# Radio-controlled racing boat for hire

**Who and why**
- A lakeside rental firm runs timed races for visitors. Beginners ground, ram and flip the boats, and staff repair them between sessions.
- It wants an electric, radio-controlled deep-V racing boat of the 685 mm class.

**Performance**
- 13 m/s on flat water, with full steering at that speed.
- Drive rated at 14.8 V and 740 W, for 3.6 minutes at full power.
- Control out to 150 m. The motor stops if the signal is lost.

**Size and mass**
- At most 850 mm long and 230 mm wide over everything, to fit the racks.
- At most 2.7 kg ready to run.

**Hard use**
- Fresh and brackish water.
- Floats when flooded.
- Stays dry inside in 100 mm chop, without tape.
- Packs are changed without tools.
- Every part outside the transom can be replaced from outside, with hand tools and ISO metric screws.

**Must fit**
- Two of the firm's hard-case packs: 7.4 V, 4,200 mAh, 138 x 45 x 23 mm, XT90 plugs.
- Its stock of spare propellers: 3/16 inch (4.76 mm) seat, hub 16 mm long with a 2.15 mm slot, M4 nut.

**Business**
- 1,500 boats a year.
- Factory cost of €260, without packs and transmitter.
- Tooling for the whole boat: €50,000.
- The maker is a model-boat builder with a small machine shop. Its premises may not be used for resin laminating.

The designer's answer:

Positions are in mm: x to starboard, y forward from the transom, z up from the keel.

## What 13 m/s and 740 W demand

1. **Current and charge.** 740 W / 14.8 V = 50 A. For 0.06 h that takes 3.0 Ah of the packs' 4.2 Ah.
2. **Water pressure.** ½ x 1,000 x 13² = 84.5 kPa. This loads the rudder, and it can also drive the cooling water.
3. **Rudder load.** About 54 x 25 mm of blade works below the keel. With a force coefficient of 0.6, 84.5 kPa gives 68 N; I design for 70 N either way. Propeller thrust is taken as 30 N.

## A shell that €50,000 can tool

4. **Hull, deck and canopy are vacuum-formed ABS**, 2.0, 1.6 and 1.6 mm thick. Glass fibre is barred by the premises. A steel injection mould for a 685 mm hull would take most of the tooling money by itself. Forming asks for rounded corners, flared sides and a tool that leans 1.5 degrees to release the upright transom.
5. **The deck's skirt laps the hull** by about 5.5 mm, and by about 3.6 mm at the transom, and is bonded.
6. **Most of the inner structure is laser-cut 3 mm plywood**, tabbed and glued. It needs no tools, and the tabs place the servo and motor. Varnish or paint keeps out bilge water.

## Getting the motor's power down to the keel

7. **One 36 x 56 mm brushless motor drives a flexible cable.** Its 46 mm cooling jacket needs its axis about 29 mm above the keel, while the propeller runs at 6.6 mm. A rigid shaft between them would slope 3.9 degrees and fix the thrust angle. The cable runs in a brass tube bent to a 600 mm radius, so the strut can be trimmed 3 degrees either way.
8. **The liner stops 27 mm inside the tube's end.** The 34 mm of cable between liner and shaft takes up the change of angle.
9. **The propeller** is 36 mm across with 44 mm pitch, moulded in glass-filled nylon. At 22,000 rpm its pitch speed is 16.1 m/s, so 13 m/s allows 19 % slip. The motor's rated 0.24 N m gives 553 W at that speed; 30 N at 13 m/s uses 390 W.
10. **Thrust passes through the cable and collet** to the motor's ball bearings. A 4 mm gap ahead of the drive dog lets the cable shorten under load.

## Steering beside the propeller

11. **The rudder stands 31 mm to starboard.** Behind the propeller it would have to clear the shaft's end, 77.5 mm astern. Its side load would then twist the transom with at least 70 N x 91 mm = 6.4 N m, against 70 N x 48 mm = 3.4 N m here. The tiller's link hole lies 7 mm behind the pin, so the lock is unequal: about 34 degrees one way and 29 the other.
12. **Servo torque.** The load centres 5.7 mm behind the pin: 70 N x 5.7 mm = 0.40 N m. At the weaker lock the rod acts 10.3 mm from the servo's axis and 13.9 mm from the pin, so the servo's rated torque gives 0.45 x 13.9 / 10.3 = 0.61 N m at the rudder. Part way there, at about 16 degrees of rudder, it falls to 0.55 N m, but the side load is smaller there too.
13. **Blade and bearings.** The 4.5 mm blade of 6061-T6 is weakest at its lower screw hole: 70 N x 60 mm over a section modulus of 43 mm³ gives 98 MPa, below the alloy's yield of about 276 MPa. The helm reverses this load and the hole's edge concentrates it, so the fatigue life must still be worked out. The lower acetal bush carries 70 x 77 / 23 = 234 N, or about 10 MPa, and the upper one 164 N. With a friction coefficient of 0.2 they add 398 N x 0.2 x 2 mm = 0.16 N m, so the servo must give 0.56 N m at the rudder.
14. **The transom is backed** by a plywood doubler and 5 mm tapped aluminium plates, so the fittings' M3 screws don't pull on bare ABS. The plates also let staff change fins, trim tabs, brackets and exhausts from astern: lock nuts would put fourteen nuts inside the hull, and glued exhausts wouldn't come off. Each exhaust's screw sits in its bore.

## Cooling a closed hull

15. **A slot in the rudder blade rams water in**, 14 to 22 mm below the keel. Air cooling would need openings in the hull, and a pump would add cost and a part to fail. Silicone hose, 6 x 3 mm, leads through the transom to the controller's cold plate, then the motor jacket, then out to starboard. The inlet is a brass socket bonded into the transom, and the rudder hose's nipple screws into it from astern; in one piece it would need a nut inside the hull.
16. **The controller is our own**, potted in its case with a rubber seal round the leads at each end, because this hull will take in water sooner or later. A bought unit is the fallback if ours costs more.

## Packs, balance and the hatch

17. **One pack lies on each side of the drive line.** End to end on the centre line they need 276 mm, and only 144 mm lies between the steering frame and the collet nut. Stacked there, they would bury the drive line.
18. **The canopy is the hatch.** A steel tongue hooks under a beech beam, and a post and clip hold the aft end. With the clip out, its aft end is raised off the post; it then slides 16 mm aft and lifts off.
19. **A block of solid foam lies ahead of the hatch**, from y 404 to 526. Its 1.5 litres and the 1.5 litres of the other pieces displace 3.0 litres. The foam weighs 30 g a litre. At 150 g it would add 0.18 kg and put the centre of gravity at about y 243, just ahead of the 170 to 240 I want; now it lies at about y 223.

## Making

- Formed, trimmed and drilled: hull, deck, canopy.
- Turned or milled: rudder yoke, block, tiller and blade, shaft bush, shaft, coupler, water fittings. Brackets are sawn from stock angle, tapped plates from flat bar.
- Extruded: strut and cold plate, whose sections repeat along their length.
- Laser-cut and bent: fins, tabs, motor mount, canopy tongue.
- Moulded: propeller, controller case, exhausts, rubber parts, foam. Apart from the foam's, these moulds are small.
- Bought: motor, servo, receiver, packs, plugs, 60 A fuse, hose, cable, liner, screws.
- Power leads are 10 AWG from the packs and 12 AWG to the motor. The aerial stands in a tube under the ABS deck.

## Assembly and service

1. Bond the spigot, doubler, tapped plates and water inlet into the hull; screw on the transom fittings.
2. Bond in the stuffing tube, its support and the motor bed, then the servo shelf with its servo, the trays, foam and motor bearers.
3. Fit liner, strut and motor. Feed the greased cable in from astern and close the collet. Fit the propeller.
4. Fit bellows and pushrod, then the rudder as a unit.
5. Fit the controller, receiver, hoses and leads. Bond the deck. Add packs and canopy.

To regrease the cable, staff open the collet with 10 and 12 mm spanners and draw the cable out astern.

## Check against the brief

- **13 m/s:** to be tested; it needs 71 % propeller efficiency at 30 N. Both are assumed, so the hull's drag and the propeller's efficiency have to be worked out first.
- **Steering at speed:** to be tested. At the weaker lock the servo's rated torque gives 0.61 N m against 0.56 needed, of which the friction is an estimate.
- **14.8 V, 740 W, 3.6 minutes:** the charge is met by calculation, with 3.0 of 4.2 Ah used. The cooling isn't shown: 740 - 553 = 187 W turns to heat, so water flow and temperatures must be calculated, then tested over a full run.
- **150 m range, stop on lost signal:** to be tested.
- **Length and width:** met, about 762 mm of 850, and 209 mm of 230 over the water outlet and port fin.
- **2.7 kg:** met by estimate. The design mass is 2.1 kg; the pieces add up to about 2.2 kg.
- **Fresh and brackish water:** to be tested. The steel cable relies on its grease.
- **Floats when flooded:** met by calculation, 3.0 litres against 2.2 kg.
- **Dry in chop without tape:** missed. Half way along the hatch the gasket is squeezed an estimated 15 %, and its foam wants 25 %. Rough water needs tape. A hand latch on each side must pull the canopy down there; pack changes then take longer. The latches' place has to be worked out, because the deck beside the canopy is only about 18 mm wide.
- **Grounding, ramming, flipping and quick repair:** not shown. The blows on stem, strut and rudder have to be worked out, and crash tests and timed repairs must follow.
- **Packs without tools:** met, with clip, straps and plugs.
- **Outside parts replaced from outside:** missed in part. Propeller, strut, rudder, fins, trim tabs, brackets, exhausts and the inlet's nipple comply. The propeller shaft comes out only after the collet is opened. The ends of the stuffing tube and bellows spigot, which stand 7 and 2.6 mm astern, are bonded in. I ask the firm whether staff may open the collet through the hatch, and whether those two ends may count as hull.
- **ISO metric screws on those parts:** met.
- **Packs and propellers fit:** met. The 146 mm trays take the 138 mm packs, with XT90 plugs; the shaft has a 4.76 mm seat and M4 thread for the 16 mm hub, and the dog's lug is 2 mm wide for the 2.15 mm slot.
- **1,500 a year, €50,000 tooling, €260 cost:** not costed. Forming, plywood and small moulds serve all three, but pieces, labour and tools must be priced before release.
- **No laminating:** met.

One hazard remains. Unplugging the packs is the only way to isolate the drive, so staff open the hatch with a live propeller. A loop plug on deck, in the red battery lead, must cut the power first. Its socket needs sealing, and a place for it and its leads has to be worked out: the deck is narrow beside the canopy and has foam under it ahead.

The model below has no loop plug or latches yet. Its release waits for them, for every item marked "to be tested" above, for the sums, prices, cooling and crash tests and timed repairs still open, for tests that the loop stops the motor and that the latched gasket is squeezed enough and keeps out 100 mm chop, and for the firm's answers on the collet and the two bonded ends.

design.py (build123d, millimetres) builds the pieces and their assembly, and ends with product, the parts list, where each made piece names the folder of its shop programs. Its other words: bodies: what moves as one, the first standing still; joins: how the copies of a body hold; joints: a tree, each at 0 in the pose drawn; loops: pins that close a linkage; couples: gears, screws, belts and cables; cables: drawn only; order: each copy with the way it comes from, and how far; show: about six seconds of the product at work; bends: pressed aside as the other moves; yearly: how many are made in a year; spec: the ratings, loads, sizes and flows of such a product; drives: what moves each axis; balances: it walks, flies, swims or balances. Part 1 of 4:

FILE: design.py
"""Radio-controlled deep-V racing boat, 685 mm class, with a brushless flex drive and an offset rudder.

Boat frame: x to starboard, y forward from the transom, z up from the keel.
"""
import math
from functools import cache

from build123d import *


def tan(a):
    return math.tan(math.radians(a))


def sin(a):
    return math.sin(math.radians(a))


def cos(a):
    return math.cos(math.radians(a))


# ---------------------------------------------------------------- sizes: hull, deck and canopy
HULL_WALL, DECK_WALL, SKIRT_WALL, CANOPY_WALL = 2.0, 1.6, 1.35, 1.6  # after forming
DEADRISE = 25
CHINE_X, KNUCKLE_X, KNUCKLE_Z = 97, 100, 68
CHINE_Z = CHINE_X * tan(DEADRISE)
HULL_R = 2.6  # the formed sheet rounds keel, chines and transom
PARALLEL, HULL_END, STEM_Y = 340, 684, 698  # the lines run parallel, the hull ends, the lines would meet
STEM_KEEL, STEM_CHINE, STEM_KNUCKLE = 80, 79, 82  # heights of the lines at STEM_Y
BAND_FLARE, BOW_FLARE = 0.025, 0.12  # slope of the side above the knuckle
NOSE_AT, NOSE_RAKE = (681, 86), 15
HULL_TOP = 130  # the moulding before it is trimmed
STRAKES, STRAKE_W, STRAKE_FROM, STRAKE_TO = (0.43, 0.72), 8, 104, 590  # share of the bottom's width
LAP_GAP, SKIRT_H, SKIRT_DRAFT, DECK_CORNER, DECK_FOOT = 0.2, 8.5, 2, 6.6, 68
# y, deck edge, hull rim, crown, fullness of the crown
SHEER = [(-6, 91.3, 86.6, 0.2, 6), (2, 91.6, 86.6, 0.5, 6), (35, 93.8, 90.6, 5, 6), (70, 96.6, 93.6, 12, 6),
         (105, 99.2, 96.2, 15.5, 6), (150, 101.4, 98.4, 14.5, 6), (220, 103, 100, 12, 5), (300, 103.5, 100.5, 10.5, 4),
         (400, 102, 99, 10.5, 3), (500, 98.5, 95.5, 9.5, 2.4), (600, 93, 90, 6, 2.1), (692, 86.5, 83.5, 0.8, 2)]
SEAT_Z, SEAT_SLOPE = 88.5, 2.5  # floor of the hatch well at the transom, and its rise
WELL_GAP, WELL_RAMP = 1.3, 18
SHELL_R, END_DRAFT = 2.2, 2.5
OPENING = [(56, 38, 10), (70, 125, 300), (70, 235, 300), (56, 320, 120), (27, 374, 14)]  # half of it: x, y, corner radius
COAMING_H, COAMING_CREST = 2.3, 2.5  # a raised lip round the opening, with a flank at 45 degrees
GASKET_T, GASKET_SQUEEZE, GASKET_W, FLANGE_T, FLANGE_OVER = 5, 1.7, 8, 1.5, 4  # under a flange inside the canopy
FLANGE_TIES, FLANGE_TIE_W, FLANGE_LAND = (120, 200, 280), 8, 355  # bars across the flange keep the canopy's sides from spreading
CANOPY_AFT, CANOPY_NOSE, CANOPY_DRAFT, RIM_GAP = 0.8, 398, 4, 1
# y, half width, shoulder height, valley height, hump's half width, hump height, spine on the hump
CANOPY = [(0, 65.5, 6.5, 4.1, 36, 4.5, 0), (30, 70, 10.1, 8.3, 38, 10.3, 0.4), (70, 76, 17.8, 15.5, 43, 21, 2),
          (110, 80.5, 25.5, 23.3, 48, 31.6, 2), (150, 83, 27.1, 25.1, 54, 39.6, 1.6), (195, 83, 25.1, 23.7, 59, 43.4, 0.8),
          (235, 81, 21.8, 20.8, 60, 42.7, 0.3), (275, 77, 17.3, 16.8, 55, 35.3, 0), (315, 69, 12.8, 12.6, 47, 21.5, 0),
          (345, 59, 9.3, 9.3, 37, 11, 0), (360, 52.5, 8.3, 8.3, 31, 8.3, 0), (380, 41, 8.3, 8.3, 21, 8.3, 0), (400, 26, 8.3, 8.3, 9, 8.3, 0)]
SCOOP_X, SCOOP_Y, SCOOP_TOP, SCOOP_W, SCOOP_L, SCOOP_R, SCOOP_RISE = 53, 34, 14.3, 26, 66, 2.6, 5
POST_Y, POST_D, POST_HOLE, STUD_HOLE = 13, 5, 6, 4.2
PLUG_Y, PLUG_D = 636, 8  # drain in the foredeck

FOAM_FROM, FOAM_TO, FOAM_GAP = 404, 526, 0.15
TONGUE_W, TONGUE_T, TONGUE_L, TONGUE_R, TONGUE_Y, GLUE_LINE = 20, 1.5, 38, 2, 382.5, 0.15  # TONGUE_Y: where its lead-in begins
LEAD_IN, LEAD_IN_ANGLE, CANOPY_SLIDE = 6, 30, 16  # the tongue's tip is bent down; the canopy slides so far forward to hook it
TONGUE_BOLTS = [(x, 363.5) for x in (-5.5, 5.5)]  # through the canopy's nose, the tongue block and the tongue
TONGUE_BLOCK_W, TONGUE_BLOCK_TOP = 24, [(369.5, 7.55), (357, 7.55), (343, 10.6), (330, 14.7)]  # y, and height over the seat
BEAM_Y, BEAM_L, BEAM_W, BEAM_T = 378.5, 76, 10, 5  # under the deck, ahead of the opening
CLIP_WIRE, CLIP_Z, CLIP_TILT, CORD_D, CORD_R = 1.2, 8.5, 11, 1.8, 11

# ---------------------------------------------------------------- sizes: transom fittings
# s runs up a bottom panel from the keel, n stands square on it
M3_HOLE, M25_HOLE, M2_HOLE = 3.2, 2.7, 2.2
SHEET_T, SHEET_R = 1, 1
EXHAUSTS, EXHAUST_Z, EXHAUST_RIM, EXHAUST_BORE, EXHAUST_L, EXHAUST_PEG, EXHAUST_SEAT = (64, 81), 74.8, 15, 10, 6, 6, 1.5  # the screw's head sits in the bore
RIM_BOLTS, RIM_BOLT_R, RIM_BOLT_D, RIM_BOLT_H = 4, 6.7, 1.3, 2.1  # dummy bolt heads on each exhaust's rim
TAB_S, TAB_N, TAB_W, TAB_FLANGE, TAB_L, TAB_BEND = 65.6, 4.2, 25, 10, 27, 81
TAB_HOLES = [(-8.5, 5.7), (8.5, 5.7)]
FIN_S, FIN_N, FIN_H, FIN_FLANGE = 98, 1.3, 21, 11
FIN_HOLES = [(6.6, 5.6), (17, 5.6)]
FIN_LEAF = [(FIN_H, 0), (0, 0), (-31, -7, 1), (-31, -21, 0.6), (11, -25.5, 1.5)]
INLET_AT, OUTLET_AT, INLET_D, FITTING_HOLE = (27.5, 71.6), (20, 72.5), 8, 5.2  # (x, z) in the transom, (y, z) in the starboard side

# ---------------------------------------------------------------- sizes: strut and propeller
SHAFT_Z, SHAFT_D, CABLE_D = 6.6, 4.76, 3.81
TRIM_Y, TRIM_Z, TRIM_RANGE = -14, 21.5, 3
STRUT_T, STRUT_BLEND, BARREL_D, BARREL_FRONT, BARREL_AFT = 3, 2, 10, -4.5, -44
BARREL_BORE, BARREL_MOUTH, MOUTH_DEPTH = 6.35, 8, 5  # the mouth leaves room round the tube for trimming
STRUT_FIN = [(BARREL_FRONT, 0), (BARREL_FRONT, 21, 2), (-19.5, 21, 2), (-26, 12.5, 8), (BARREL_AFT, 5.5), (BARREL_AFT, 0)]
ANGLE_T = 2.5
BRACKET_FOOT, BRACKET_CHEEK, BRACKET_H, BRACKET_SCREW_X = 16, 20, 14, 11.5
BUSH_L, BUSH_FLANGE, BUSH_BORE, BUSH_PLAY, END_GAP, WASHER_D, WASHER_T, WASHER_BORE = 23, 1, 4.8, 0.04, 4, 8.5, 1, 4.9
DOG_D, DOG_L, LUG_W, LUG_H, GRUB_D, GRUB_L = 10, 6, 2, 1.8, 2.5, 3
DOG_Y = BARREL_AFT - BUSH_FLANGE - END_GAP - WASHER_T
HUB_Y, HUB_D, HUB_L, HUB_BORE, HUB_DRAFT = DOG_Y - DOG_L, 8.5, 16, 4.85, 0.8
PROP_PITCH, PROP_RAKE, PROP_ROOT, PROP_EDGE = 44, 2, 1.9, 0.85
PROP_OUTLINE = [18, 17.5, 16.7, 15.7, 14.7, 13.6, 12.6, 11.7, 10.7, 9.3, 6.8]  # radius at each step from the trailing edge
PROP_STEP = 10
SHAFT_FRONT, SHAFT_L, SHAFT_THREAD, SOCKET_D, SOCKET_L, FLAT_L, FLAT_DEPTH = -14, 63.5, 8, 3.9, 10, 4, 0.4
FLAT_AT = SHAFT_FRONT - DOG_Y + DOG_L / 2

# ---------------------------------------------------------------- sizes: rudder and steering
PIVOT_X, PIVOT_Y, PIN_D, PIN_L, PIN_BUSH_D, PIN_BUSH_L, PIN_BUSH_FLANGE = 31, -42, 4, 30, 5.5, 6, 0.5  # pin and bushes
ARM_T, ARM_FOOT, ARM_L, FOOT_Z, FOOT_H = 4, 17, 29.5, 39, 25.5
ARM_SIDE = [(0, FOOT_Z), (0, FOOT_Z + FOOT_H), (-ARM_T - 1, FOOT_Z + FOOT_H), (-ARM_L, 57), (-ARM_L, FOOT_Z)]
ARM_SCREWS = [(x, z) for x in (38.2, 44.7) for z in (43, 60.5)]
BACKING_X, BACKING_W, BACKING_T, STRIP_W = 29, 20, 5, 8  # tapped plates behind the doubler: the rudder bracket's, and strips for the other fittings
YOKE_T, YOKE_Z, YOKE_GAP, YOKE_FRONT, YOKE_BOLTS, YOKE_BOLT_Z = 8, 26.5, (32.4, 50.6), -12.5, (-25, -17), 47.5  # the lower lug lies behind the tiller
YOKE_TOP, YOKE_NECK, REBATE_Y, REBATE_R = YOKE_Z + PIN_L, PIVOT_Y + YOKE_T / 2 + 0.5, -ARM_L - 0.1, 1  # the neck keeps the full thickness up to the rebate
YOKE_SIDE = [(PIVOT_Y - YOKE_T / 2, YOKE_Z), (-32, YOKE_Z, 2), (-22, FOOT_Z, 3), (YOKE_FRONT, FOOT_Z, 2), (YOKE_FRONT, 54, 2), (REBATE_Y, YOKE_TOP), (PIVOT_Y - YOKE_T / 2, YOKE_TOP),
             (PIVOT_Y - YOKE_T / 2, YOKE_GAP[1]), (YOKE_NECK, YOKE_GAP[1], 1.3), (YOKE_NECK, YOKE_GAP[0], 1.3), (PIVOT_Y - YOKE_T / 2, YOKE_GAP[0])]
BLOCK_Z, BLOCK_H, BLOCK_WEB, BLOCK_L, BLOCK_R, PIN_SCREW_D = 33, 17, (-YOKE_T / 2, 0), 24.6, 1.6, 2
LEDGE_Y, LEDGE_FLARE, LEDGE_RELIEF = -17.5, 25, 0.3  # a ledge on the block carries the tiller, and is tapped for the blade's lower screw
BLADE_STAY = (-13, 36.5)  # y from the pivot, and z, of that screw, which keeps the joint from being prised open
BLADE_BOLT, BLADE_BOLT_PITCH = -18, 7.5  # from the pivot; the water's pressure centres just behind the pin
BLADE_T, BLADE_W, BLADE_L, BLADE_HEAD, BLADE_NECK, BLADE_RAKE, BLADE_FLAT, BLADE_EDGE = 4.5, 25, 102, 18, (26, 32), 6, 14, 0.6
BLADE_TOP, WATER_D, WATER_Y, WATER_L = 3, 2.8, 6.7, 38  # own origin: between the bolts
SCOOP_SLOT, SCOOP_SLOT_W, SCOOP_SLOT_DEPTH = ((0, -60), (11, -69)), 3, 3.1  # ram inlet in the outboard face, 14 to 22 below the keel
CHANNEL_TOP, COVER_W, COVER_T, COVER_PLAY = -32, 6, 0.8, 0.1  # a covered channel leads from the inlet up to the drilled passage
TILLER_T, TILLER_WEB, TILLER_Z, TILLER_H, TILLER_TIP = 3, 2.5, 40, 9, -27.3
BLADE_BOLT_Z = TILLER_Z + TILLER_T + 2.65  # the arm keeps the nuts from turning
TILLER_HOLES = [(-21, -7), (-24.6, -7)]  # from the pivot; the link sits in the first
TILLER_ROOT = (BLADE_BOLT - 7, BLADE_BOLT + 7)
BALL_D, BALL_STAND, BALL_TOP, LINK_L = 5.8, 5.2, 2.6, 15
ROD_D, ROD_SLOPE, ROD_SPAN, ROD_THREAD, HORN_R = 2, 25.5, 104, 7, 15
SERVO_RANGE = 42
SPIGOT_D, SPIGOT_BORE, SPIGOT_OUT, SPIGOT_FLANGE, SPIGOT_NECK, SPIGOT_NECK_L = 14.9, 12.5, 2.6, 17, 14.1, 1.5
ROD_CROSSING = 4.4  # the centred pushrod crosses the spigot's axis so far astern; it then clears the bore by 1 at both locks
BELLOWS_D, BELLOWS_CUFF, BELLOWS_PITCH, BELLOWS_L, BELLOWS_TIP = 16.4, 3, 2.7, 17, 4.2
BELLOWS_FOLDS = [5.8, 7.7, 4.5, 7.3, 3.6, 6.7, 2.8, 5.9]  # radius of each root and crest
BELLOWS_WALL, BELLOWS_GRIP, BELLOWS_LIP = 0.6, 0.3, 1.9  # the lip is greased, and slides the last of the stroke

# ---------------------------------------------------------------- sizes: inside, all
PLY, PLY_PLAY = 3, 0.15
TUBE_D, TUBE_WALL, TUBE_AFT, TUBE_BEND_Y, TUBE_R, MOTOR_TILT, TUBE_RISE, MOTOR_RISE = 6.35, 0.4, -7, 70, 600, 8, 62, 120
LINER_D, LINER_BORE, LINER_OUT, TUBE_HOLE, SUPPORT_Y = 5.45, 4.1, 4, 6.5, 198
LINER_AFT, LINER_MOUTH, LINER_LEAD = 20, 5.2, 1.5  # the liner stops short in the tube, so the cable bends gently to a trimmed strut
SLEEVE_ON, SLEEVE_OFF, SLEEVE_WALL, SLEEVE_GRIP = 8, 11, 1, 0.15  # lengths on and beyond the stuffing tube
MOTOR_D, MOTOR_L, MOTOR_SHAFT, MOTOR_SHAFT_L, MOTOR_HOLES = 36, 56, 5, 15, 25  # 3656 inrunner, M3 holes on 25
MOUNT_T, MOUNT_R, MOUNT_AXIS, MOUNT_ARM, MOUNT_L, MOUNT_HOLES, GROMMET_HOLE, GROMMET_LIP = 2, 2, 9, (26, 42), 44, (14, 36), 6, 1.5
GROMMET_SQUEEZE, EYELET_D, EYELET_FLANGE = 0.25, 4, 0.5
MOUNT_SLOT = 1.5  # the motor is set so far up or down, until the cable slides freely into the collet
BEARER_L, BEARER_PILOT = 40, 2.1
BED_X, BED_BAR, BED_TAB, BED_ARM = 30, (259, 269), (6.5, 12), (4.5, 18)
BED_BAY_X, BED_BAY_Y, BED_LEG = 21, (230, 237), 4  # its legs swing out round the collet nut, and leave the spanner room down to the hull
COUPLER_GAP, COUPLER_AF, COUPLER_HEX, COUPLER_L, COUPLER_THREAD, COUPLER_PITCH, COUPLER_SCREWS = 3.5, 10, 14, 23, 9, 0.75, (3.5, 8.5)
COLLET_AT, COLLET_L, COLLET_BORE, COLLET_SLIT, NUT_AT, NUT_AF, NUT_L, NUT_DEPTH = 19.5, 9.5, 3.83, 0.5, 17, 12, 12, 9.5
JACKET_AT, JACKET_D, JACKET_L, JACKET_BORE, JACKET_ROOM, RING_GROOVE, RING_CORD = 6, 46, 42, 36.3, 39, 38.4, 1.5
JACKET_PORTS, PORT_FLAT, PORT_FACE = [(10, 0), (32, -55)], 22.4, 10  # along it, and degrees from the top to starboard: outlet, inlet
HOSE_D, HOSE_BORE, HOSE_R, BARB_L, FITTING_BORE, FITTING_PITCH = 6, 3, 13, 8, 2.2, 0.5
TIE_W, TIE_T, TIE_SQUEEZE, TIE_AT = 2.5, 1, 0.2, 5.3  # behind the barb's ridge, from its tip
NIPPLE_AF, NIPPLE_THREAD, NIPPLE_HEX = 7, 3.2, 2.5  # a short fine thread, sealed in the jacket's wall; it carries only the hose
SERVO_L, SERVO_W, SERVO_H, SERVO_EAR, SERVO_EAR_T, SERVO_HOLES, HORN_FACE, HORN_T = 40, 20, 36, 8, 2.5, (48, 10), 7.5, 2.5  # standard servo
CLEAT, CLEAT_T, CLEAT_W, CLEAT_SCREWS = 20, 3, 7.6, (8, 15.5)
FRAME_Y, FRAME_X, SHELF_X, SHELF_TO, SHELF_TABS, AERIAL_AT, AERIAL_D, AERIAL_L = 93, 48, (-48, 44), 101, (-34, -14), (-42, 22), 3.2, 32
LIMBER_X, LIMBER_D = 11.5, 8
PACK_L, PACK_W, PACK_H, PACK_S, PACK_Y = 138, 45, 23, (59.5, 53.5), 177  # the starboard pack lies further out, to trim the boat; all rails stand between the strakes
TRAY_W, TRAY_L, TRAY_N, RAIL_S, RAIL_TABS, RAIL_TAB_L, STRAP_Y, STRAP_W, STRAP_T = 59, 146, 9, 15, (-60, 0, 60), 12, 36, 16, 1.2
TRAY_WAIST = (47, 52)  # beyond its straps the tray narrows to the pack's width
PAD_T = 2  # hook-and-loop
ESC_S, ESC_Y, ESC_W, ESC_L, ESC_WALL, ESC_BOSS, ESC_PILOT, PILOT_L, BOSS_CORE = 78, 323, 43, 106, 1.6, 4.4, 1.7, 8.8, 4.6
POT_PORTS, POT_DEPTH = [(12, 12), (-33, 6)], 8.5  # y and diameter of the fill port and the vent; resin over the board's parts face
NOTCH_X, NOTCH_Z, NOTCH_R = (12.8, 13.2), 7.7, 2  # in each end of the case: half width at foot and rim, and its foot
SEAL_SQUEEZE, SEAL_GRIP, SEAL_LAP, SEAL_FLANGE = 0.6, 0.15, 1.2, 1.5  # the lead seal that shuts it
BOARD_W, BOARD_L, BOARD_T, BOARD_Z, BOARD_R, BOARD_HOLE, THERMAL_T, THERMAL_SQUEEZE = 37, 96, 1.6, 15, 1.5, 2.4, 2, 0.5
BOARD_SCREWS = [(x, y) for y in (-44.5, 44.5) for x in (-15, 15)]
BOARD_RIBS, RIB_L, RIB_T, RIB_UNDER = (-27, -9, 9, 27), 2.5, 1, 0.8  # ribs carry the board's long edges against the thermal pad
ESC_H = BOARD_Z + BOARD_T + THERMAL_T - THERMAL_SQUEEZE
COLUMN, CAN_Y, CAN_D = 11.6, -22, 10.5  # pitch of the bridge's three columns, and the capacitor at the foot of each
PHASE_X, SUPPLY_X, SIGNAL_X, WIRE_PAD_Y = (-7, 0, 7), (-8.5, 8.5), 0, 43
SUPPLY_D, PHASE_D, LEAD_D = 5.5, 4.5, 1.1  # 10 AWG and 12 AWG in silicone, and the radio's leads
XT90, XT90_PINS = (21, 10.5), 11
PLATE_T, PLATE_PIPE, PLATE_PIPE_Z, PLATE_BORE, PLATE_FIN = 2, 9, 5, 4.5, (8, 1.4, 6)
RECEIVER_Y, RECEIVER_Z, RECEIVER = 58, 59, (34, 22, 12)
FUSE_AT, FUSE = (77, 186, 82), (12, 41, 8)  # MIDI

# ---------------------------------------------------------------- places worked out from the sizes
AFT, FORE, STARBOARD, PORT, OVER = Rot(90, 0, 0), Rot(-90, 0, 0), Rot(0, 90, 0), Rot(0, -90, 0), Rot(180, 0, 0)
SEAT = Pos(0, 0, SEAT_Z) * Rot(SEAT_SLOPE, 0, 0)
CANOPY_AT = SEAT * Pos(0, 0, RIM_GAP)
FLANGE_Z = COAMING_H + GASKET_T - GASKET_SQUEEZE  # its underside, over the seat
BEAM_TOP = -DECK_WALL - GLUE_LINE
TONGUE_TOP = BEAM_TOP - BEAM_T
NOSE_TOP = TONGUE_BLOCK_TOP[0][1] + CANOPY_WALL + 0.2  # over the seat: the washers lie on the canopy's flat nose, in a bed of sealant
CLIP_AT = SEAT * Pos(0, POST_Y, CLIP_Z) * Rot(CLIP_TILT, 0, 0)
BEND_END = Vector(0, TUBE_BEND_Y + TUBE_R * sin(MOTOR_TILT), SHAFT_Z + TUBE_R * (1 - cos(MOTOR_TILT)))
MOTOR_WAY = Vector(0, cos(MOTOR_TILT), sin(MOTOR_TILT))
MOTOR_AT = Pos(BEND_END + MOTOR_WAY * MOTOR_RISE) * Rot(MOTOR_TILT - 90, 0, 0)
COUPLER_AT = MOTOR_AT * Pos(0, 0, -COUPLER_GAP) * OVER
MOUNT_AT = MOTOR_AT * Pos(0, -MOUNT_AXIS, -MOUNT_T)
JACKET_ON = MOTOR_AT * Pos(0, 0, JACKET_AT) * Rot(0, 0, -90)
PIVOT = Pos(PIVOT_X, PIVOT_Y, 0)
BLADE_AT = PIVOT * Pos(BLOCK_WEB[1] + BLADE_T / 2, BLADE_BOLT, BLADE_BOLT_Z) * Rot(BLADE_RAKE, 0, 0)
TILLER_BALL = Vector(PIVOT_X + TILLER_HOLES[0][0], PIVOT_Y + TILLER_HOLES[0][1], TILLER_Z - BALL_STAND)
ROD_AT = Pos(TILLER_BALL) * Rot(ROD_SLOPE, 0, 0)
HORN_BALL = (ROD_AT * Pos(0, ROD_SPAN, 0)).position
SERVO_AXIS = (ROD_AT * Pos(-BALL_STAND - HORN_FACE, ROD_SPAN, -HORN_R)).position
SERVO_AT = Plane(SERVO_AXIS, x_dir=(0, 1, 0), z_dir=(1, 0, 0)).location
HORN_AT = SERVO_AT * Rot(0, 0, 90 + ROD_SLOPE)
SHELF_Z = SERVO_AXIS.Z - SERVO_W / 2
CLEAT_X = SERVO_AXIS.X - SERVO_EAR - SERVO_EAR_T
CLEAT_YS = [SERVO_AXIS.Y + SERVO_W / 2 + way * SERVO_HOLES[0] / 2 for way in (-1, 1)]
BELLOWS_AT = (TILLER_BALL.X, TILLER_BALL.Z + (-TILLER_BALL.Y - ROD_CROSSING) * tan(ROD_SLOPE))
INSIDE = HULL_WALL + PLY  # the forward face of the transom doubler
LIFT = BLADE_L * cos(BLADE_RAKE) - BLADE_TOP * cos(BLADE_RAKE) + WATER_Y * sin(BLADE_RAKE) - BLADE_BOLT_Z  # keel over the floor
BOAT = Pos(0, 0, LIFT)


def panel(way, s, y=0, n=0):
    """A place on the starboard (1) or port (-1) bottom panel."""
    return Rot(0, -way * DEADRISE, 0) * Pos(way * s, y, n)


def transom(x, z, y=0):
    """A place on the transom, facing aft."""
    return Pos(x, y, z) * AFT


def floor_z(x):
    """Height of the bottom inside the hull."""
    return abs(x) * tan(DEADRISE) + HULL_WALL / cos(DEADRISE)


def tube_z(y):
    """Height of the stuffing tube's axis, from its bend forward."""
    return SHAFT_Z + TUBE_R - math.sqrt(TUBE_R ** 2 - (min(y, BEND_END.Y) - TUBE_BEND_Y) ** 2) + max(y - BEND_END.Y, 0) * tan(MOTOR_TILT)


def fold(angle, t, r):
    """Where a leaf lies after it is bent up along the X axis."""
    return Pos(0, 0, t + r) * Rot(-angle, 0, 0) * Pos(0, 0, -t - r)


TAB_AT = [panel(way, TAB_S, 0, TAB_N) * AFT for way in (1, -1)]
FIN_AT = [panel(way, FIN_S, 0, FIN_N) * AFT * Rot(0, 0, 90 * way) for way in (1, -1)]
TRANSOM_SCREWS = ([at * Pos(x, y, SHEET_T) for at in TAB_AT for x, y in TAB_HOLES]
                  + [at * Pos(way * x, y, SHEET_T) for at, way in zip(FIN_AT, (1, -1)) for x, y in FIN_HOLES]
                  + [transom(way * BRACKET_SCREW_X, TRIM_Z, -ANGLE_T) for way in (1, -1)])
RUDDER_SCREWS = [transom(x, z, -ARM_T) for x, z in ARM_SCREWS]
EXHAUST_XS = [way * x for way in (1, -1) for x in EXHAUSTS]
EXHAUST_SCREWS = [transom(x, EXHAUST_Z, -EXHAUST_SEAT) for x in EXHAUST_XS]
TAB_PITCH, FIN_PITCH, STRUT_PITCH = TAB_HOLES[1][0] - TAB_HOLES[0][0], FIN_HOLES[1][0] - FIN_HOLES[0][0], 2 * BRACKET_SCREW_X  # the exhausts share the tabs' pitch
FITTING_PLATES = ([at * Pos(0, TAB_HOLES[0][1], -INSIDE - BACKING_T) for at in TAB_AT]
                  + [transom(way * sum(EXHAUSTS) / 2, EXHAUST_Z, INSIDE + BACKING_T) for way in (1, -1)])
FIN_PLATES = [at * Pos(way * (FIN_HOLES[0][0] + FIN_HOLES[1][0]) / 2, FIN_HOLES[0][1], -INSIDE - BACKING_T) for at, way in zip(FIN_AT, (1, -1))]
TRANSOM_HOLES = ([(at.position.X, at.position.Z, M3_HOLE) for at in TRANSOM_SCREWS + RUDDER_SCREWS]
                 + [(x, EXHAUST_Z, EXHAUST_PEG + 0.2) for x in EXHAUST_XS] + [(*INLET_AT, INLET_D + 0.1)])
HULL_HOLES = TRANSOM_HOLES + [(*BELLOWS_AT, SPIGOT_D + 0.1), (0, SHAFT_Z, TUBE_HOLE)]
OUTLET_ON = Plane((KNUCKLE_X + (OUTLET_AT[1] - KNUCKLE_Z) * BAND_FLARE, *OUTLET_AT), x_dir=(0, 1, 0), z_dir=(1, 0, -BAND_FLARE)).location
MOUNT_FEET = [MOUNT_AT * fold(90 + MOTOR_TILT, MOUNT_T, MOUNT_R) * Pos(way * sum(MOUNT_ARM) / 2, -y, MOUNT_T) * OVER
              for way in (1, -1) for y in MOUNT_HOLES]
EYELET_FOOT, EYELET_TOP = GROMMET_SQUEEZE - GROMMET_LIP - EYELET_FLANGE, MOUNT_T + GROMMET_LIP - GROMMET_SQUEEZE
BEARER_TOP = MOUNT_FEET[0].position.Z + EYELET_FOOT
BEARER_Y = (MOUNT_FEET[0].position.Y + MOUNT_FEET[1].position.Y) / 2
BED_Z = floor_z(BED_X)
ESC_AT = panel(-1, ESC_S, ESC_Y, HULL_WALL + PAD_T)  # to port, against the rudder gear's weight and the propeller's torque
NIPPLES = ([JACKET_ON * Rot(0, 0, turn) * Pos(PORT_FLAT, 0, z) * STARBOARD for z, turn in JACKET_PORTS]
           + [ESC_AT * Pos(0, way * ESC_L / 2, ESC_H + PLATE_PIPE_Z) * Rot(-90 * way, 0, 0) for way in (-1, 1)])
SIDE_SLOPE = (KNUCKLE_X - CHINE_X) / (KNUCKLE_Z - CHINE_Z)
RECEIVER_AT = Plane((-CHINE_X - (RECEIVER_Z - CHINE_Z) * SIDE_SLOPE, RECEIVER_Y, RECEIVER_Z), x_dir=(0, 1, 0), z_dir=(1, 0, SIDE_SLOPE)).location * Pos(0, 0, HULL_WALL)

# ---------------------------------------------------------------- turned pieces: (radius, z) from the free end down, and grooves (radius, z0, z1)
BARB_ROOT, BARB_RIDGE = 1.65, 2


def barb(tip, way=-1):
    """A hose barb for 3 mm bore, from its tip."""
    return [(1.35, tip), (BARB_RIDGE, tip + 2.5 * way), (BARB_RIDGE, tip + BARB_L * way)]


def barb_groove(tip, way=-1):
    return (BARB_ROOT, *sorted((tip + 3 * way, tip + BARB_L * way)))


SHAFT_SHOULDER = SHAFT_L - SHAFT_THREAD
SHAFT_OUT = [(1.5, SHAFT_L), (2, SHAFT_L - 0.5), (2, SHAFT_SHOULDER), (SHAFT_D / 2, SHAFT_SHOULDER), (SHAFT_D / 2, 0)]
SHAFT_GROOVES = [(1.5, SHAFT_SHOULDER, SHAFT_SHOULDER + 1.5)]
BUSH_OUT = [(2.9, BUSH_L), ((BARREL_BORE - BUSH_PLAY) / 2, BUSH_L - 0.8), ((BARREL_BORE - BUSH_PLAY) / 2, BUSH_FLANGE), (4.2, BUSH_FLANGE), (4.2, 0)]
WASHER_OUT = [(WASHER_D / 2, WASHER_T), (WASHER_D / 2, 0)]
DOG_OUT = [(DOG_D / 2, DOG_L + LUG_H), (DOG_D / 2, 0)]
COUPLER_OUT = [(4, COUPLER_L), (COUPLER_THREAD / 2, COUPLER_L - 0.5), (COUPLER_THREAD / 2, COUPLER_HEX), (6, COUPLER_HEX), (6, 0)]
COUPLER_GROOVES = [(3.9, COUPLER_HEX, COUPLER_HEX + 2)]
COUPLER_IN = [(3.3, COUPLER_L), (MOTOR_SHAFT / 2, COUPLER_L - 4), (MOTOR_SHAFT / 2, 0)]
COLLET_OUT = [(2.6, COLLET_L), (3.4, COLLET_L - 4), (3.4, 0)]
COLLET_GROOVES = [(2.7, 0, COLLET_AT + COLLET_L - NUT_AT - NUT_DEPTH)]
NUT_HOLE, NUT_CORE, NUT_TAPPED = 5.6, 8.3, 8
JACKET_OUT = [(JACKET_D / 2 - 1, JACKET_L), (JACKET_D / 2, JACKET_L - 1), (JACKET_D / 2, 1), (JACKET_D / 2 - 1, 0)]
JACKET_RIBS = [(JACKET_D / 2 - 0.8, z, z + 1.5) for z in (15.75, 18.75, 21.75, 24.75)]
JACKET_IN = [(JACKET_BORE / 2 + 0.4, JACKET_L), (JACKET_BORE / 2, JACKET_L - 0.8), (JACKET_BORE / 2, 0)]
RING_ZS = (3, JACKET_L - 3)
JACKET_GROOVES = [(RING_GROOVE / 2, z - 1, z + 1) for z in RING_ZS] + [(JACKET_ROOM / 2, 6, JACKET_L - 6)]
NIPPLE_TIP = NIPPLE_HEX + BARB_L
NIPPLE_OUT = barb(NIPPLE_TIP) + [(4.2, NIPPLE_HEX), (4.2, 0), (2.5, 0), (2.5, 0.4 - NIPPLE_THREAD), (2.1, -NIPPLE_THREAD)]
NIPPLE_GROOVES = [barb_groove(NIPPLE_TIP), (2.1, -1.1, 0)]
RISER_TIP, RISER_PEG = 1 + BARB_L, 3.5
RISER_OUT = barb(RISER_TIP) + [(BLADE_T / 2, 1), (BLADE_T / 2, -RISER_PEG)]
RISER_GROOVES, RISER_BORE = [barb_groove(RISER_TIP), (WATER_D / 2 - 0.02, -RISER_PEG, 0)], 1.8
INLET_FOOT, INLET_SOCKET = INSIDE + 1.5, 4  # where its barb begins, and the depth of its thread
INLET_OUT = [(INLET_D / 2, 0), (INLET_D / 2, -INSIDE), (6, -INSIDE), (6, -INLET_FOOT)] + barb(-INLET_FOOT - BARB_L, 1)[::-1]
INLET_IN = [(2.5, 0), (2.5, -INLET_SOCKET), (FITTING_BORE / 2, -INLET_SOCKET), (FITTING_BORE / 2, -INLET_FOOT - BARB_L)]
INLET_GROOVES = [barb_groove(-INLET_FOOT - BARB_L, 1)]
OUTLET_HEAD, OUTLET_THREAD = 5.5, 7
OUTLET_OUT = [(2.2, OUTLET_HEAD), (3.6, 1.5), (3.6, 0), (2.5, 0), (2.5, 0.65 - OUTLET_THREAD)] + barb(-OUTLET_THREAD - BARB_L, 1)[::-1]
OUTLET_GROOVES = [barb_groove(-OUTLET_THREAD - BARB_L, 1), (2, -1.5, 0)]
SPIGOT_OUTSIDE = [(SPIGOT_D / 2 - 0.3, SPIGOT_OUT), (SPIGOT_D / 2, SPIGOT_OUT - 0.5), (SPIGOT_D / 2, -HULL_WALL), (SPIGOT_FLANGE / 2, -HULL_WALL), (SPIGOT_FLANGE / 2, -HULL_WALL - 1)]
SPIGOT_GROOVES = [(SPIGOT_NECK / 2, 0, SPIGOT_NECK_L)]
POST_TOP, POST_FLANGE, POST_STUD, POST_PIN = 11.5, 4.3, 8.5, 1.5
POST_OUT = [(1.7, POST_TOP), (POST_D / 2, POST_TOP - 1.2), (POST_D / 2, POST_FLANGE), (4.5, POST_FLANGE), (4.5, 0), (2, 0), (2, 0.5 - POST_STUD), (1.5, -POST_STUD)]
POST_GROOVES = [(1.5, -1.5, 0)]
EXHAUST_OUT = [(EXHAUST_BORE / 2 + 0.95, EXHAUST_L), (EXHAUST_BORE / 2 + 1.3, 1.5), (EXHAUST_RIM / 2 - 0.4, 1.2), (EXHAUST_RIM / 2, 0), (EXHAUST_PEG / 2, 0), (EXHAUST_PEG / 2 - 0.05, -4.5)]
EXHAUST_IN = [(EXHAUST_BORE / 2, EXHAUST_L), (EXHAUST_BORE / 2 - 0.1, EXHAUST_SEAT), (M3_HOLE / 2, EXHAUST_SEAT), (M3_HOLE / 2, -4.5)]
PLUG_KNOB = [(2.6, 13), (3.7, 11.8), (3.7, 10.4), (2.6, 8.4), (2.6, 3)]  # undercut, for wet fingers
PLUG_OUT = [*PLUG_KNOB, (3.4, 2.2), (5.4, 2), (6, 0), (PLUG_D / 2 + 0.3, 0), (PLUG_D / 2 + 0.3, -2.2), (PLUG_D / 2 + 0.7, -2.8), (PLUG_D / 2 - 0.5, -6)]
PLUG_HOLLOW = [(0, -0.5), (2, -0.5), (2.2, -6), (0, -6)]


# ---------------------------------------------------------------- lines of the shells
def faired(rows, y):
    """The row at y, on curves that pass through the given rows and never overshoot them."""
    k = max([0] + [i for i in range(len(rows) - 1) if rows[i][0] <= y])
    span = rows[k + 1][0] - rows[k][0]
    t, out = (y - rows[k][0]) / span, []
    for c in range(1, len(rows[0])):
        rates = [(b[c] - a[c]) / (b[0] - a[0]) for a, b in zip(rows, rows[1:])]
        slopes = [rates[0], *(2 * p * q / (p + q) if p * q > 0 else 0 for p, q in zip(rates, rates[1:])), rates[-1]]
        out.append((1 + 2 * t) * (1 - t) ** 2 * rows[k][c] + t * (1 - t) ** 2 * span * slopes[k]
                   + t * t * (3 - 2 * t) * rows[k + 1][c] + t * t * (t - 1) * span * slopes[k + 1])
    return out


def stations(first, last, count):
    return [first + (last - first) * i / (count - 1) for i in range(count)]


def both_sides(half):
    """A whole section from its half."""
    return half + [(-c[0], *c[1:]) for c in half[::-1] if c[0]]


def inset(section, y, wall, skirt=None):
    """The corners of section(y), moved inward by a wall that is measured square to the skin.

    With a skirt's wall, the sheet thins to that at both feet, and a little over ridges.
    """
    here, ahead = ([Vector(*p) for p in section(at)] for at in (y, y + 0.01))
    normals = [Vector(a.Y - b.Y, b.X - a.X).normalized() for a, b in zip(here, here[1:])]
    out = []
    for i, (p, q) in enumerate(zip(here, ahead)):
        a, b = normals[max(i - 1, 0)], normals[min(i, len(normals) - 1)]
        t = skirt if skirt and not 2 < i < len(here) - 3 else wall
        da, db = (t * math.hypot(1, (q - p).dot(n) / 0.01) for n in (a, b))
        turn = a.cross(b).Z
        if skirt and turn > 0:
            p += (a + b).normalized() * ((da + db) / 2)
        elif abs(turn) < 0.5:
            p += (a + b) * ((da + db) / 2 / (1 + a.dot(b)))
        else:
            p += Vector(da * b.Y - db * a.Y, db * a.X - da * b.X) / turn
        out.append((p.X, p.Y))
    return out


def eased(corners):
    """Each corner cut back by a quarter of its sides."""
    cuts = [(a[0] + (b[0] - a[0]) * f, a[1] + (b[1] - a[1]) * f) for a, b in zip(corners, corners[1:]) for f in (0.25, 0.75)]
    return [corners[0], *cuts[1:-1], corners[-1]]


def flowing(corners, y, lean, level):
    """A closed section that leans about y at that level: a smooth curve that hugs the corners, and a straight foot."""
    poles = [(x, y + lean * (z - level), z) for x, z in corners]
    knots = [0, 0, *range(len(poles) - 1), len(poles) - 2, len(poles) - 2]
    return Wire([Edge.make_bspline(poles, knots, 2), Edge.make_line(poles[-1], poles[0])])


def rounded(corners, y, radius):
    """A closed section at y: straight sides, rounded corners and a straight top."""
    points = [(x, y, z) for x, z in corners]
    with BuildLine() as outline:
        FilletPolyline(points, radius=radius)
        Line(points[-1], points[0])
    return outline.wire()


def lofted(section, ys, wall, radii, level, skirt=None):
    """A smooth solid through section(y), less a wall; its two end faces have draft about that level, and on the outside rounded edges."""
    first, last = ys[0] + (skirt or wall), ys[-1] - (skirt or wall)
    steps = [] if wall else [0.08, 0.3, 0.62, 1, 1.6]
    places = [first, *(first + radii[0] * s for s in steps), *ys[1:-1], *(last - radii[1] * s for s in steps[::-1]), last]
    edge = lambda d, r: r - math.sqrt(max(r * r - max(r - d, 0) ** 2, 0))
    depth = lambda y: 0 if wall else edge(y - first, radii[0]) + edge(last - y, radii[1])
    lean = lambda y: tan(END_DRAFT) * (math.exp((first - y) / 20) - math.exp((y - last) / 20))
    return Solid.make_loft([flowing(inset(section, y, wall + depth(y), skirt), y, lean(y), level) for y in places])


def curve(points):
    return Edge.make_spline(points, parameters=[p[1] for p in points])


def hull_lines(y):
    """Keel height, chine, knuckle and flare of the side at y."""
    t = max(y - PARALLEL, 0) / (STEM_Y - PARALLEL)
    chine = (CHINE_X * (1 - t ** 2.1) * (1 - 0.25 * t ** 3), CHINE_Z + (STEM_CHINE - CHINE_Z) * t ** 2.8)
    knuckle = (KNUCKLE_X * (1 - t ** 2.4), KNUCKLE_Z + (STEM_KNUCKLE - KNUCKLE_Z) * t ** 3)
    return STEM_KEEL * t ** 3.8, chine, knuckle, BAND_FLARE + (BOW_FLARE - BAND_FLARE) * t ** 2


def side_x(y, z):
    """Half width of the hull above its knuckle."""
    _, _, knuckle, flare = hull_lines(y)
    return knuckle[0] + (z - knuckle[1]) * flare


def hull_section(y):
    keel, chine, knuckle, _ = hull_lines(y)
    return both_sides([(side_x(y, HULL_TOP), HULL_TOP), knuckle, chine, (0, keel)])[::-1]


def rim_z(y):
    return faired(SHEER, y)[1]


def skirt_z(y):
    return faired(SHEER, y)[0] - SKIRT_H


def rim_x(y):
    return side_x(y, rim_z(y))


def seat_z(y):
    return SEAT_Z + y * tan(SEAT_SLOPE)


def deck_half(y):
    return rim_x(y) + (LAP_GAP + SKIRT_WALL) * math.hypot(1, rim_x(y + 0.5) - rim_x(y - 0.5))


def deck_z(x, y):
    edge, _, crown, full = faired(SHEER, y)
    return edge + crown * (1 - abs(x / deck_half(y)) ** full)


def deck_section(y):
    """Skirt, side deck and the well for the canopy, whose floor rises into the foredeck ahead of the nose."""
    half, end = deck_half(y), CANOPY[-1][0]
    size, edge = min(1, 0.1 + half / 70), deck_z(half, y)
    well = hatch_x(y, WELL_GAP) if y <= end else half / 6 + (hatch_x(end, WELL_GAP) - half / 6) * math.exp((end - y) / 12)
    ramp = min(max((y - end) / WELL_RAMP, 0), 1)
    level = lambda x, share=1: deck_z(x, y) + (seat_z(y) - deck_z(x, y)) * share * (1 + cos(180 * ramp)) / 2
    depth = deck_z(well, y) - level(well)
    run = size * (2.6 + 2 / (1 + (depth / 6) ** 2))
    outer, inner = half - min(DECK_CORNER, 0.5 * half), well + run + 5.5 * size
    skirt = [(half + (rim_z(y) - z) * tan(SKIRT_DRAFT), z) for z in (DECK_FOOT, edge - DECK_CORNER, edge)]
    side = [(x, deck_z(x, y)) for x in (outer, (2 * outer + inner) / 3, (outer + 2 * inner) / 3, inner, well + run)]
    low = 1 / (2.5 + depth / 2)
    floor = [(well + run * low, level(well + run * low, 1 - low)), *((x, level(x)) for x in (well, well - 3 * size, well / 4))]
    return eased(both_sides(skirt + side + floor))


def canopy_section(y):
    half, shoulder, valley, foot, hump, spine = faired(CANOPY, y)
    corner, rise = 6.4 + 0.3 * (shoulder - 5), hump - valley
    side = [(half - z * tan(CANOPY_DRAFT), z) for z in (-8, shoulder - corner, shoulder)]
    top = [(side[-1][0] - corner, shoulder), (foot + 4, shoulder), (foot, valley), (foot - 2.5, valley + 0.1 * rise),
           (0.86 * foot - 2.5, valley + 0.8 * rise), (0.54 * foot, hump), (0.43 * foot, hump), (0.35 * foot, hump + spine), (0.15 * foot, hump + spine)]
    return eased(both_sides(side + top))


def hatch_x(y, grow=0):
    """Half width of the canopy's rim, grown square to its outline."""
    slope = faired(CANOPY, y + 0.5)[0] - faired(CANOPY, y - 0.5)[0]
    return faired(CANOPY, y)[0] + grow * math.hypot(1, slope)


def opening(grow=0):
    """The hatch opening, grown all round."""
    with BuildSketch() as hatch:
        add(outline(both_sides(OPENING)))
        if grow:
            offset(amount=grow)
    return hatch.face()


def coaming(wall):
    """The raised land that the opening is cut from, which leaves a lip all round: its outside, or with a wall the room in it."""
    top, foot = COAMING_H - wall, -2 - wall
    crest = COAMING_CREST - wall * tan(22.5)
    with BuildPart() as land:
        add(Solid.make_loft([Pos(0, 0, z) * opening(crest + top - z).outer_wire() for z in (foot, top)], ruled=True))
        fillet(land.edges().group_by(Axis.Z)[-1], SHELL_R - wall)
    return land.part


def beyond(height, way):
    """All that lies above (1) or below (-1) a line of the profile."""
    line = [(-120, y, height(y)) for y in stations(SHEER[0][0], SHEER[-1][0], 176)]
    ends = [line[-1], (-120, line[-1][1], 90 + 80 * way), (-120, line[0][1], 90 + 80 * way), line[0]]
    return Solid.extrude(Face(Wire([curve(line), *(Edge.make_line(a, b) for a, b in zip(ends, ends[1:]))])), (240, 0, 0))


def strake(share, wall):
    """A lifting strake on the starboard bottom, which sinks into the hull at both ends."""
    sections = []
    for y in stations(STRAKE_FROM, STRAKE_TO, 28):
        keel, (chine_x, chine_z), _, _ = hull_lines(y)
        slope = (chine_z - keel) / chine_x
        sunk = 3.6 * max(1 - (y - STRAKE_FROM) / 60, 1 - (STRAKE_TO - y) / 110, 0) ** 2
        x, z = share * chine_x + STRAKE_W - wall - sunk, keel + share * chine_x * slope + wall + sunk
        corners = [(x - 14, z + 0.5), (x, z), (x + 1, z + 12)]
        sections.append(rounded(corners, y, HULL_R - wall))
    return Solid.make_loft(sections)


@cache
def hull_body(wall):
    """The hull as a solid, up to its untrimmed top: its outside, or with a wall the room in it."""
    radius = HULL_R - wall
    section = lambda y, at: rounded(inset(hull_section, y, wall), at, radius)
    stem = Plane((0, *NOSE_AT), x_dir=(1, 0, 0), z_dir=(0, cos(NOSE_RAKE), -sin(NOSE_RAKE))).offset(-wall)
    with BuildPart() as body:
        add(Solid.extrude(Face(section(0, wall)), (0, PARALLEL - wall, 0)))
        fillet(body.edges().group_by(Axis.Y)[0].filter_by(lambda e: e.center().Z < HULL_TOP - 5), radius - 0.1)
        ys = stations(PARALLEL, HULL_END - wall, 24)
        add(Solid.make_loft([section(0, PARALLEL)] + [section(y, y) for y in ys[1:]]))
        split(bisect_by=stem, keep=Keep.BOTTOM)
        for share in STRAKES:
            add([side := strake(share, wall), side.mirror(Plane.YZ)])
    return body.part


@cache
def deck_body(wall):
    """The deck as a solid, down to its untrimmed foot."""
    aft, nose = -LAP_GAP - SKIRT_WALL, NOSE_AT[0] + LAP_GAP + SKIRT_WALL
    ys = [aft, 5, 11, *stations(20, 380, 25), 389, *stations(396, 420, 9), 426, 436, *stations(450, 660, 15), 670, 676, nose]
    with BuildPart() as body:
        add(lofted(deck_section, ys, wall, (SHELL_R, 0.8 * SHELL_R), rim_z(0), SKIRT_WALL if wall else None))
        add(SEAT * coaming(wall))
    return body.part


@cache
def canopy_body(wall):
    """The canopy as a solid, from below its rim, with a scoop on each shoulder."""
    ys = [CANOPY_AFT, 7, 13, *stations(22, 382, 31), 391, CANOPY_NOSE]
    with BuildPart() as scoop:
        with BuildSketch(Plane.XY.offset(wall - 6)):
            Rectangle(SCOOP_W + 1.4 - 2 * wall, SCOOP_L - 2 * wall)
        extrude(amount=12 - 2 * wall, taper=CANOPY_DRAFT)
        fillet(scoop.edges(), SCOOP_R - wall)
    with BuildPart() as body:
        add(lofted(canopy_section, ys, wall, (SHELL_R, SHELL_R), 0))
        with Locations(*[Pos(way * SCOOP_X, SCOOP_Y, SCOOP_TOP) * Rot(SCOOP_RISE, 0, 0) * Pos(0, SCOOP_L / 2, -6) for way in (1, -1)]):
            add(scoop.part)
    return body.part


# ---------------------------------------------------------------- sketches and features that several pieces share
UP = (Align.CENTER, Align.CENTER, Align.MIN)
DOWN = (Align.CENTER, Align.CENTER, Align.MAX)


def outline(corners, holes=(), cuts=()):
    """A face from corners (x, y) or (x, y, radius), less round holes (x, y, d) and other faces."""
    if sum(a[0] * b[1] - b[0] * a[1] for a, b in zip(corners, [*corners[1:], corners[0]])) < 0:
        corners = corners[::-1]
    with BuildSketch() as sketch:
        Polygon(*[c[:2] for c in corners], align=None)
        for x, y, radius in [c for c in corners if len(c) > 2 and c[2]]:
            fillet(sketch.vertices().sort_by_distance((x, y, 0))[0], radius)
        for x, y, d in holes:
            with Locations((x, y)):
                Circle(d / 2, mode=Mode.SUBTRACT)
        for cut in cuts:
            add(cut, mode=Mode.SUBTRACT)
    return sketch.face()


def oblong(x0, x1, y0, y1, radius=0):
    return [(x0, y0, radius), (x1, y0, radius), (x1, y1, radius), (x0, y1, radius)]


def turned(outside, bore=0, grooves=(), hollows=()):
    """A piece of revolution about Z: its outside, a bore (a diameter or a profile), outside grooves and hollows."""
    inside = bore[::-1] if isinstance(bore, list) else [(bore / 2, outside[-1][1]), (bore / 2, outside[0][1])]
    with BuildPart() as piece:
        with BuildSketch(Plane.XZ):
            add(outline(outside + inside))
            for cut in [*(oblong(r, 40, z0, z1) for r, z0, z1 in grooves), *hollows]:
                add(outline(cut), mode=Mode.SUBTRACT)
        revolve(axis=Axis.Z)
    return piece.part


def hexagon(across, z0, z1):
    with BuildPart() as bar:
        with BuildSketch(Plane.XY.offset(z0)):
            RegularPolygon(across / 2, 6, major_radius=False)
        extrude(amount=z1 - z0)
    return bar.part


def flat(face, t):
    with BuildPart() as sheet:
        extrude(face, t, dir=(0, 0, 1))
    return sheet.part


def folded(base, leaves, spans, angle, t, r):
    """Sheet with one bend along the X axis: base lies at +y, the leaves at -y, and spans are where they meet."""
    with BuildPart() as sheet:
        extrude(base, t, dir=(0, 0, 1))
        for leaf, (x0, x1) in zip(leaves, spans):
            with BuildSketch(Plane.XZ):
                add(outline(oblong(x0, x1, 0, t)))
            revolve(axis=Axis((0, 0, t + r), (-1, 0, 0)), revolution_arc=angle)
            add(fold(angle, t, r) * flat(leaf, t))
    return sheet.part


def swept(path, d, bore=0):
    with BuildPart() as piece:
        with BuildSketch(Plane(path @ 0, z_dir=path % 0)):
            Circle(d / 2)
            if bore:
                Circle(bore / 2, mode=Mode.SUBTRACT)
        sweep(path=path)
    return piece.part


def spot(place, x=0, y=0, z=0):
    return (place * Pos(x, y, z)).position

# ---------------------------------------------------------------- shells and hatch
def plug_seat():
    slope = deck_z(0, PLUG_Y + 0.5) - deck_z(0, PLUG_Y - 0.5)
    return Plane((0, PLUG_Y, deck_z(0, PLUG_Y)), x_dir=(1, 0, 0), z_dir=(0, -slope, 1)).location


def make_hull():
    with BuildPart() as hull:
        add(hull_body(0))
        add(beyond(rim_z, 1), mode=Mode.SUBTRACT)
        add(hull_body(HULL_WALL), mode=Mode.SUBTRACT)
        holes = [transom(x, z) * Cylinder(d / 2, 6, mode=Mode.PRIVATE) for x, z, d in HULL_HOLES]
        add([*holes, OUTLET_ON * Cylinder(FITTING_HOLE / 2, 6, mode=Mode.PRIVATE)], mode=Mode.SUBTRACT)
    return hull.part


def make_deck():
    with BuildPart() as deck:
        add(deck_body(0))
        add(beyond(skirt_z, -1), mode=Mode.SUBTRACT)
        add(deck_body(DECK_WALL), mode=Mode.SUBTRACT)
        extrude(opening(), HULL_TOP, dir=(0, 0, 1), mode=Mode.SUBTRACT)
        with Locations(SEAT * Pos(0, POST_Y, 0)):
            Cylinder(STUD_HOLE / 2, 6, mode=Mode.SUBTRACT)
        with Locations(plug_seat()):
            Cylinder(PLUG_D / 2, 8, mode=Mode.SUBTRACT)
    return deck.part


def make_canopy():
    with BuildPart() as canopy:
        add(canopy_body(0))
        split(bisect_by=Plane.XY)
        add(canopy_body(CANOPY_WALL), mode=Mode.SUBTRACT)
        with Locations((0, POST_Y, 0)):
            Cylinder(POST_HOLE / 2, 30, mode=Mode.SUBTRACT)
        with Locations(*TONGUE_BOLTS):
            Cylinder(M3_HOLE / 2, 30, mode=Mode.SUBTRACT)
    return canopy.part


def flange_face():
    """Fits the canopy's inside all round, ahead of the post; a notch in the land at its nose places the tongue block."""
    level = FLANGE_Z + FLANGE_T - RIM_GAP
    room = canopy_body(CANOPY_WALL + GLUE_LINE).intersect(Face.make_rect(300, 1000, Plane.XY.offset(level)))
    with BuildSketch() as window:
        add(opening(-FLANGE_OVER))
        with Locations((0, FLANGE_LAND)):
            Rectangle(200, 50, align=(Align.CENTER, Align.MIN), mode=Mode.SUBTRACT)
        with Locations(*[(0, y) for y in FLANGE_TIES]):
            Rectangle(200, FLANGE_TIE_W, mode=Mode.SUBTRACT)
        fillet(window.vertices().filter_by(lambda v: abs(v.Y - FLANGE_LAND) < 0.01 or any(abs(abs(v.Y - y) - FLANGE_TIE_W / 2) < 0.01 for y in FLANGE_TIES)), 4)
        half = TONGUE_BLOCK_W / 2 + GLUE_LINE
        add(outline(oblong(-half, half, FLANGE_LAND - 1, TONGUE_BLOCK_TOP[0][0] + GLUE_LINE)))
    return Face(Pos(0, 0, -level) * room.face().outer_wire(), [face.outer_wire() for face in window.faces()])


def make_canopy_flange():
    """Cemented into the canopy, which it stiffens; it carries the gasket."""
    return flat(flange_face(), FLANGE_T)


def gasket_face():
    """Centred on the coaming's crest."""
    return Face(opening((COAMING_CREST + GASKET_W) / 2).outer_wire(), [opening((COAMING_CREST - GASKET_W) / 2).outer_wire()])


def make_hatch_gasket():
    """Very soft sealing foam, 10 kPa at this squeeze; a firmer one would only bow the canopy."""
    return flat(gasket_face(), GASKET_T)


def tongue_sheet():
    half = TONGUE_W / 2
    foot = outline([(-half, 0), (half, 0), (half, TONGUE_L, TONGUE_R), (-half, TONGUE_L, TONGUE_R)], [(x, TONGUE_Y - y, M3_HOLE) for x, y in TONGUE_BOLTS])
    tip = outline([(-half, 0), (-half, -LEAD_IN, TONGUE_R), (half, -LEAD_IN, TONGUE_R), (half, 0)])
    return foot, [tip], [(-half, half)], LEAD_IN_ANGLE, TONGUE_T, TONGUE_T


def make_canopy_tongue():
    """Bolted under its block, on which its tail bears; its tip leads in under the deck beam and draws the gasket down."""
    return folded(*tongue_sheet())


TONGUE_BLOCK_SIDE = [*TONGUE_BLOCK_TOP, (TONGUE_BLOCK_TOP[-1][0], TONGUE_TOP), (TONGUE_BLOCK_TOP[0][0], TONGUE_TOP)]


def make_tongue_block():
    """Fills the canopy's nose from its roof down to the tongue, so that bolts and bearing faces carry the tongue's pull."""
    with BuildPart() as filler:
        extrude(Plane.YZ * outline(TONGUE_BLOCK_SIDE), TONGUE_BLOCK_W / 2, both=True)
        with Locations(*TONGUE_BOLTS):
            Hole(M3_HOLE / 2)
    return filler.part


def make_deck_beam():
    """The tongue presses it up against the deck, and it spreads that pull to the walls of the hatch well."""
    with BuildPart() as beam:
        Box(BEAM_L, BEAM_W, BEAM_T, align=(Align.CENTER, Align.MIN, Align.MAX))
    return beam.part


def make_hatch_post():
    with BuildPart() as post:
        add(turned(POST_OUT, 0, POST_GROOVES))
        with Locations(Pos(0, 0, CLIP_Z) * STARBOARD):
            Cylinder(POST_PIN / 2, 2 * POST_D, mode=Mode.SUBTRACT)
    return post.part


def make_hatch_clip():
    """Body clip; its raised eye pinches the pull cord."""
    eye, hug = (CORD_D + CLIP_WIRE) / 2 - 0.1, POST_D / 2 + CLIP_WIRE / 2
    with BuildLine() as wire:
        Line((13.5, 0, 0), (-12, 0, 0))
        ThreePointArc((-12, 0, 0), (-12 - eye, 0, eye), (-12, 0, 2 * eye))
        Spline((-12, 0, 2 * eye), (-9, -1.1, 1.8), (-6, -1.9, 0.3), (-3.2, -2.1, 0), (0, -hug, 0), (3, -2.1, 0), (6.5, -2.8, 0), tangents=[(1, 0, 0), (1, -0.4, 0)])
    return swept(wire.wire(), CLIP_WIRE)


def make_pull_cord():
    """Threaded through the clip's eye and knotted at both ends."""
    with BuildLine() as loop:
        CenterArc((0, 0), CORD_R, 65, 272)
    with BuildPart() as cord:
        add(swept(loop.wire(), CORD_D))
        with Locations(loop.wire() @ 0, loop.wire() @ 1):
            Sphere(1.55, rotation=(20, 35, 0))
    return cord.part


def make_drain_plug():
    return turned(PLUG_OUT, hollows=[PLUG_HOLLOW])


def foam_section(y):
    _, knuckle, chine, keel = inset(hull_section, y, HULL_WALL + FOAM_GAP)[::-1][:4]
    sole = (0.16 * chine[0], keel[1] + 0.16 * (chine[1] - keel[1]))
    top = [(x, min(deck_z(x, y) - 2.5, seat_z(FOAM_FROM)) - DECK_WALL - 1 - (y - FOAM_FROM) / 80) for x in (knuckle[0] - 3, knuckle[0] / 2)]
    return both_sides([sole, (chine[0] - 1.5, chine[1] - 1.5 * (chine[1] - keel[1]) / chine[0]), (knuckle[0] - 1, knuckle[1]), *top])


def make_flotation():
    """Solid closed-cell foam of 30 g a litre: its 1.5 litres and the 1.5 of the other pieces float the boat when flooded; bilge water passes under its flat sole."""
    with BuildPart() as foam:
        add(Solid.make_loft([Wire.make_polygon([(x, y, z) for x, z in foam_section(y)]) for y in stations(FOAM_FROM, FOAM_TO, 14)]))
    return foam.part


# ---------------------------------------------------------------- transom fittings
def make_exhaust():
    with BuildPart() as exhaust:
        add(turned(EXHAUST_OUT, EXHAUST_IN))
        with Locations((0, 0, 0.3)), PolarLocations(RIM_BOLT_R, RIM_BOLTS, 180 / RIM_BOLTS):
            Cone(RIM_BOLT_D / 2, RIM_BOLT_D / 2 - 0.1, RIM_BOLT_H - 0.3, align=UP)
    return exhaust.part


def tab_sheet():
    half = TAB_W / 2
    flange = outline([(-half, 0), (half, 0), (half, TAB_FLANGE, 3), (-half, TAB_FLANGE, 3)], [(x, y, M3_HOLE) for x, y in TAB_HOLES])
    return flange, [outline([(-half, 0), (-half, -TAB_L, 3), (half, -TAB_L, 3), (half, 0)])], [(-half, half)], TAB_BEND, SHEET_T, SHEET_R


def fin_sheet(way):
    hand = lambda corners: [(way * c[0], *c[1:]) for c in corners]
    flange = outline(hand([(0, 0), (FIN_H, 0), (FIN_H, FIN_FLANGE, 2.5), (0, FIN_FLANGE, 2.5)]), hand([(x, y, M3_HOLE) for x, y in FIN_HOLES]))
    return flange, [outline(hand(FIN_LEAF))], [sorted((0, way * FIN_H))], 90, SHEET_T, SHEET_R


def make_trim_tab():
    return folded(*tab_sheet())


def make_starboard_turn_fin():
    return folded(*fin_sheet(1))


def make_port_turn_fin():
    with BuildPart() as fin:
        add(mirror(make_starboard_turn_fin(), Plane.YZ, mode=Mode.PRIVATE))
    return fin.part


def make_water_inlet():
    """Bonded in from inside; a hose nipple screws into it from astern."""
    return turned(INLET_OUT, INLET_IN, INLET_GROOVES)


def make_water_outlet():
    return turned(OUTLET_OUT, FITTING_BORE, OUTLET_GROOVES)


def make_bellows_spigot():
    return turned(SPIGOT_OUTSIDE, SPIGOT_BORE, SPIGOT_GROOVES)
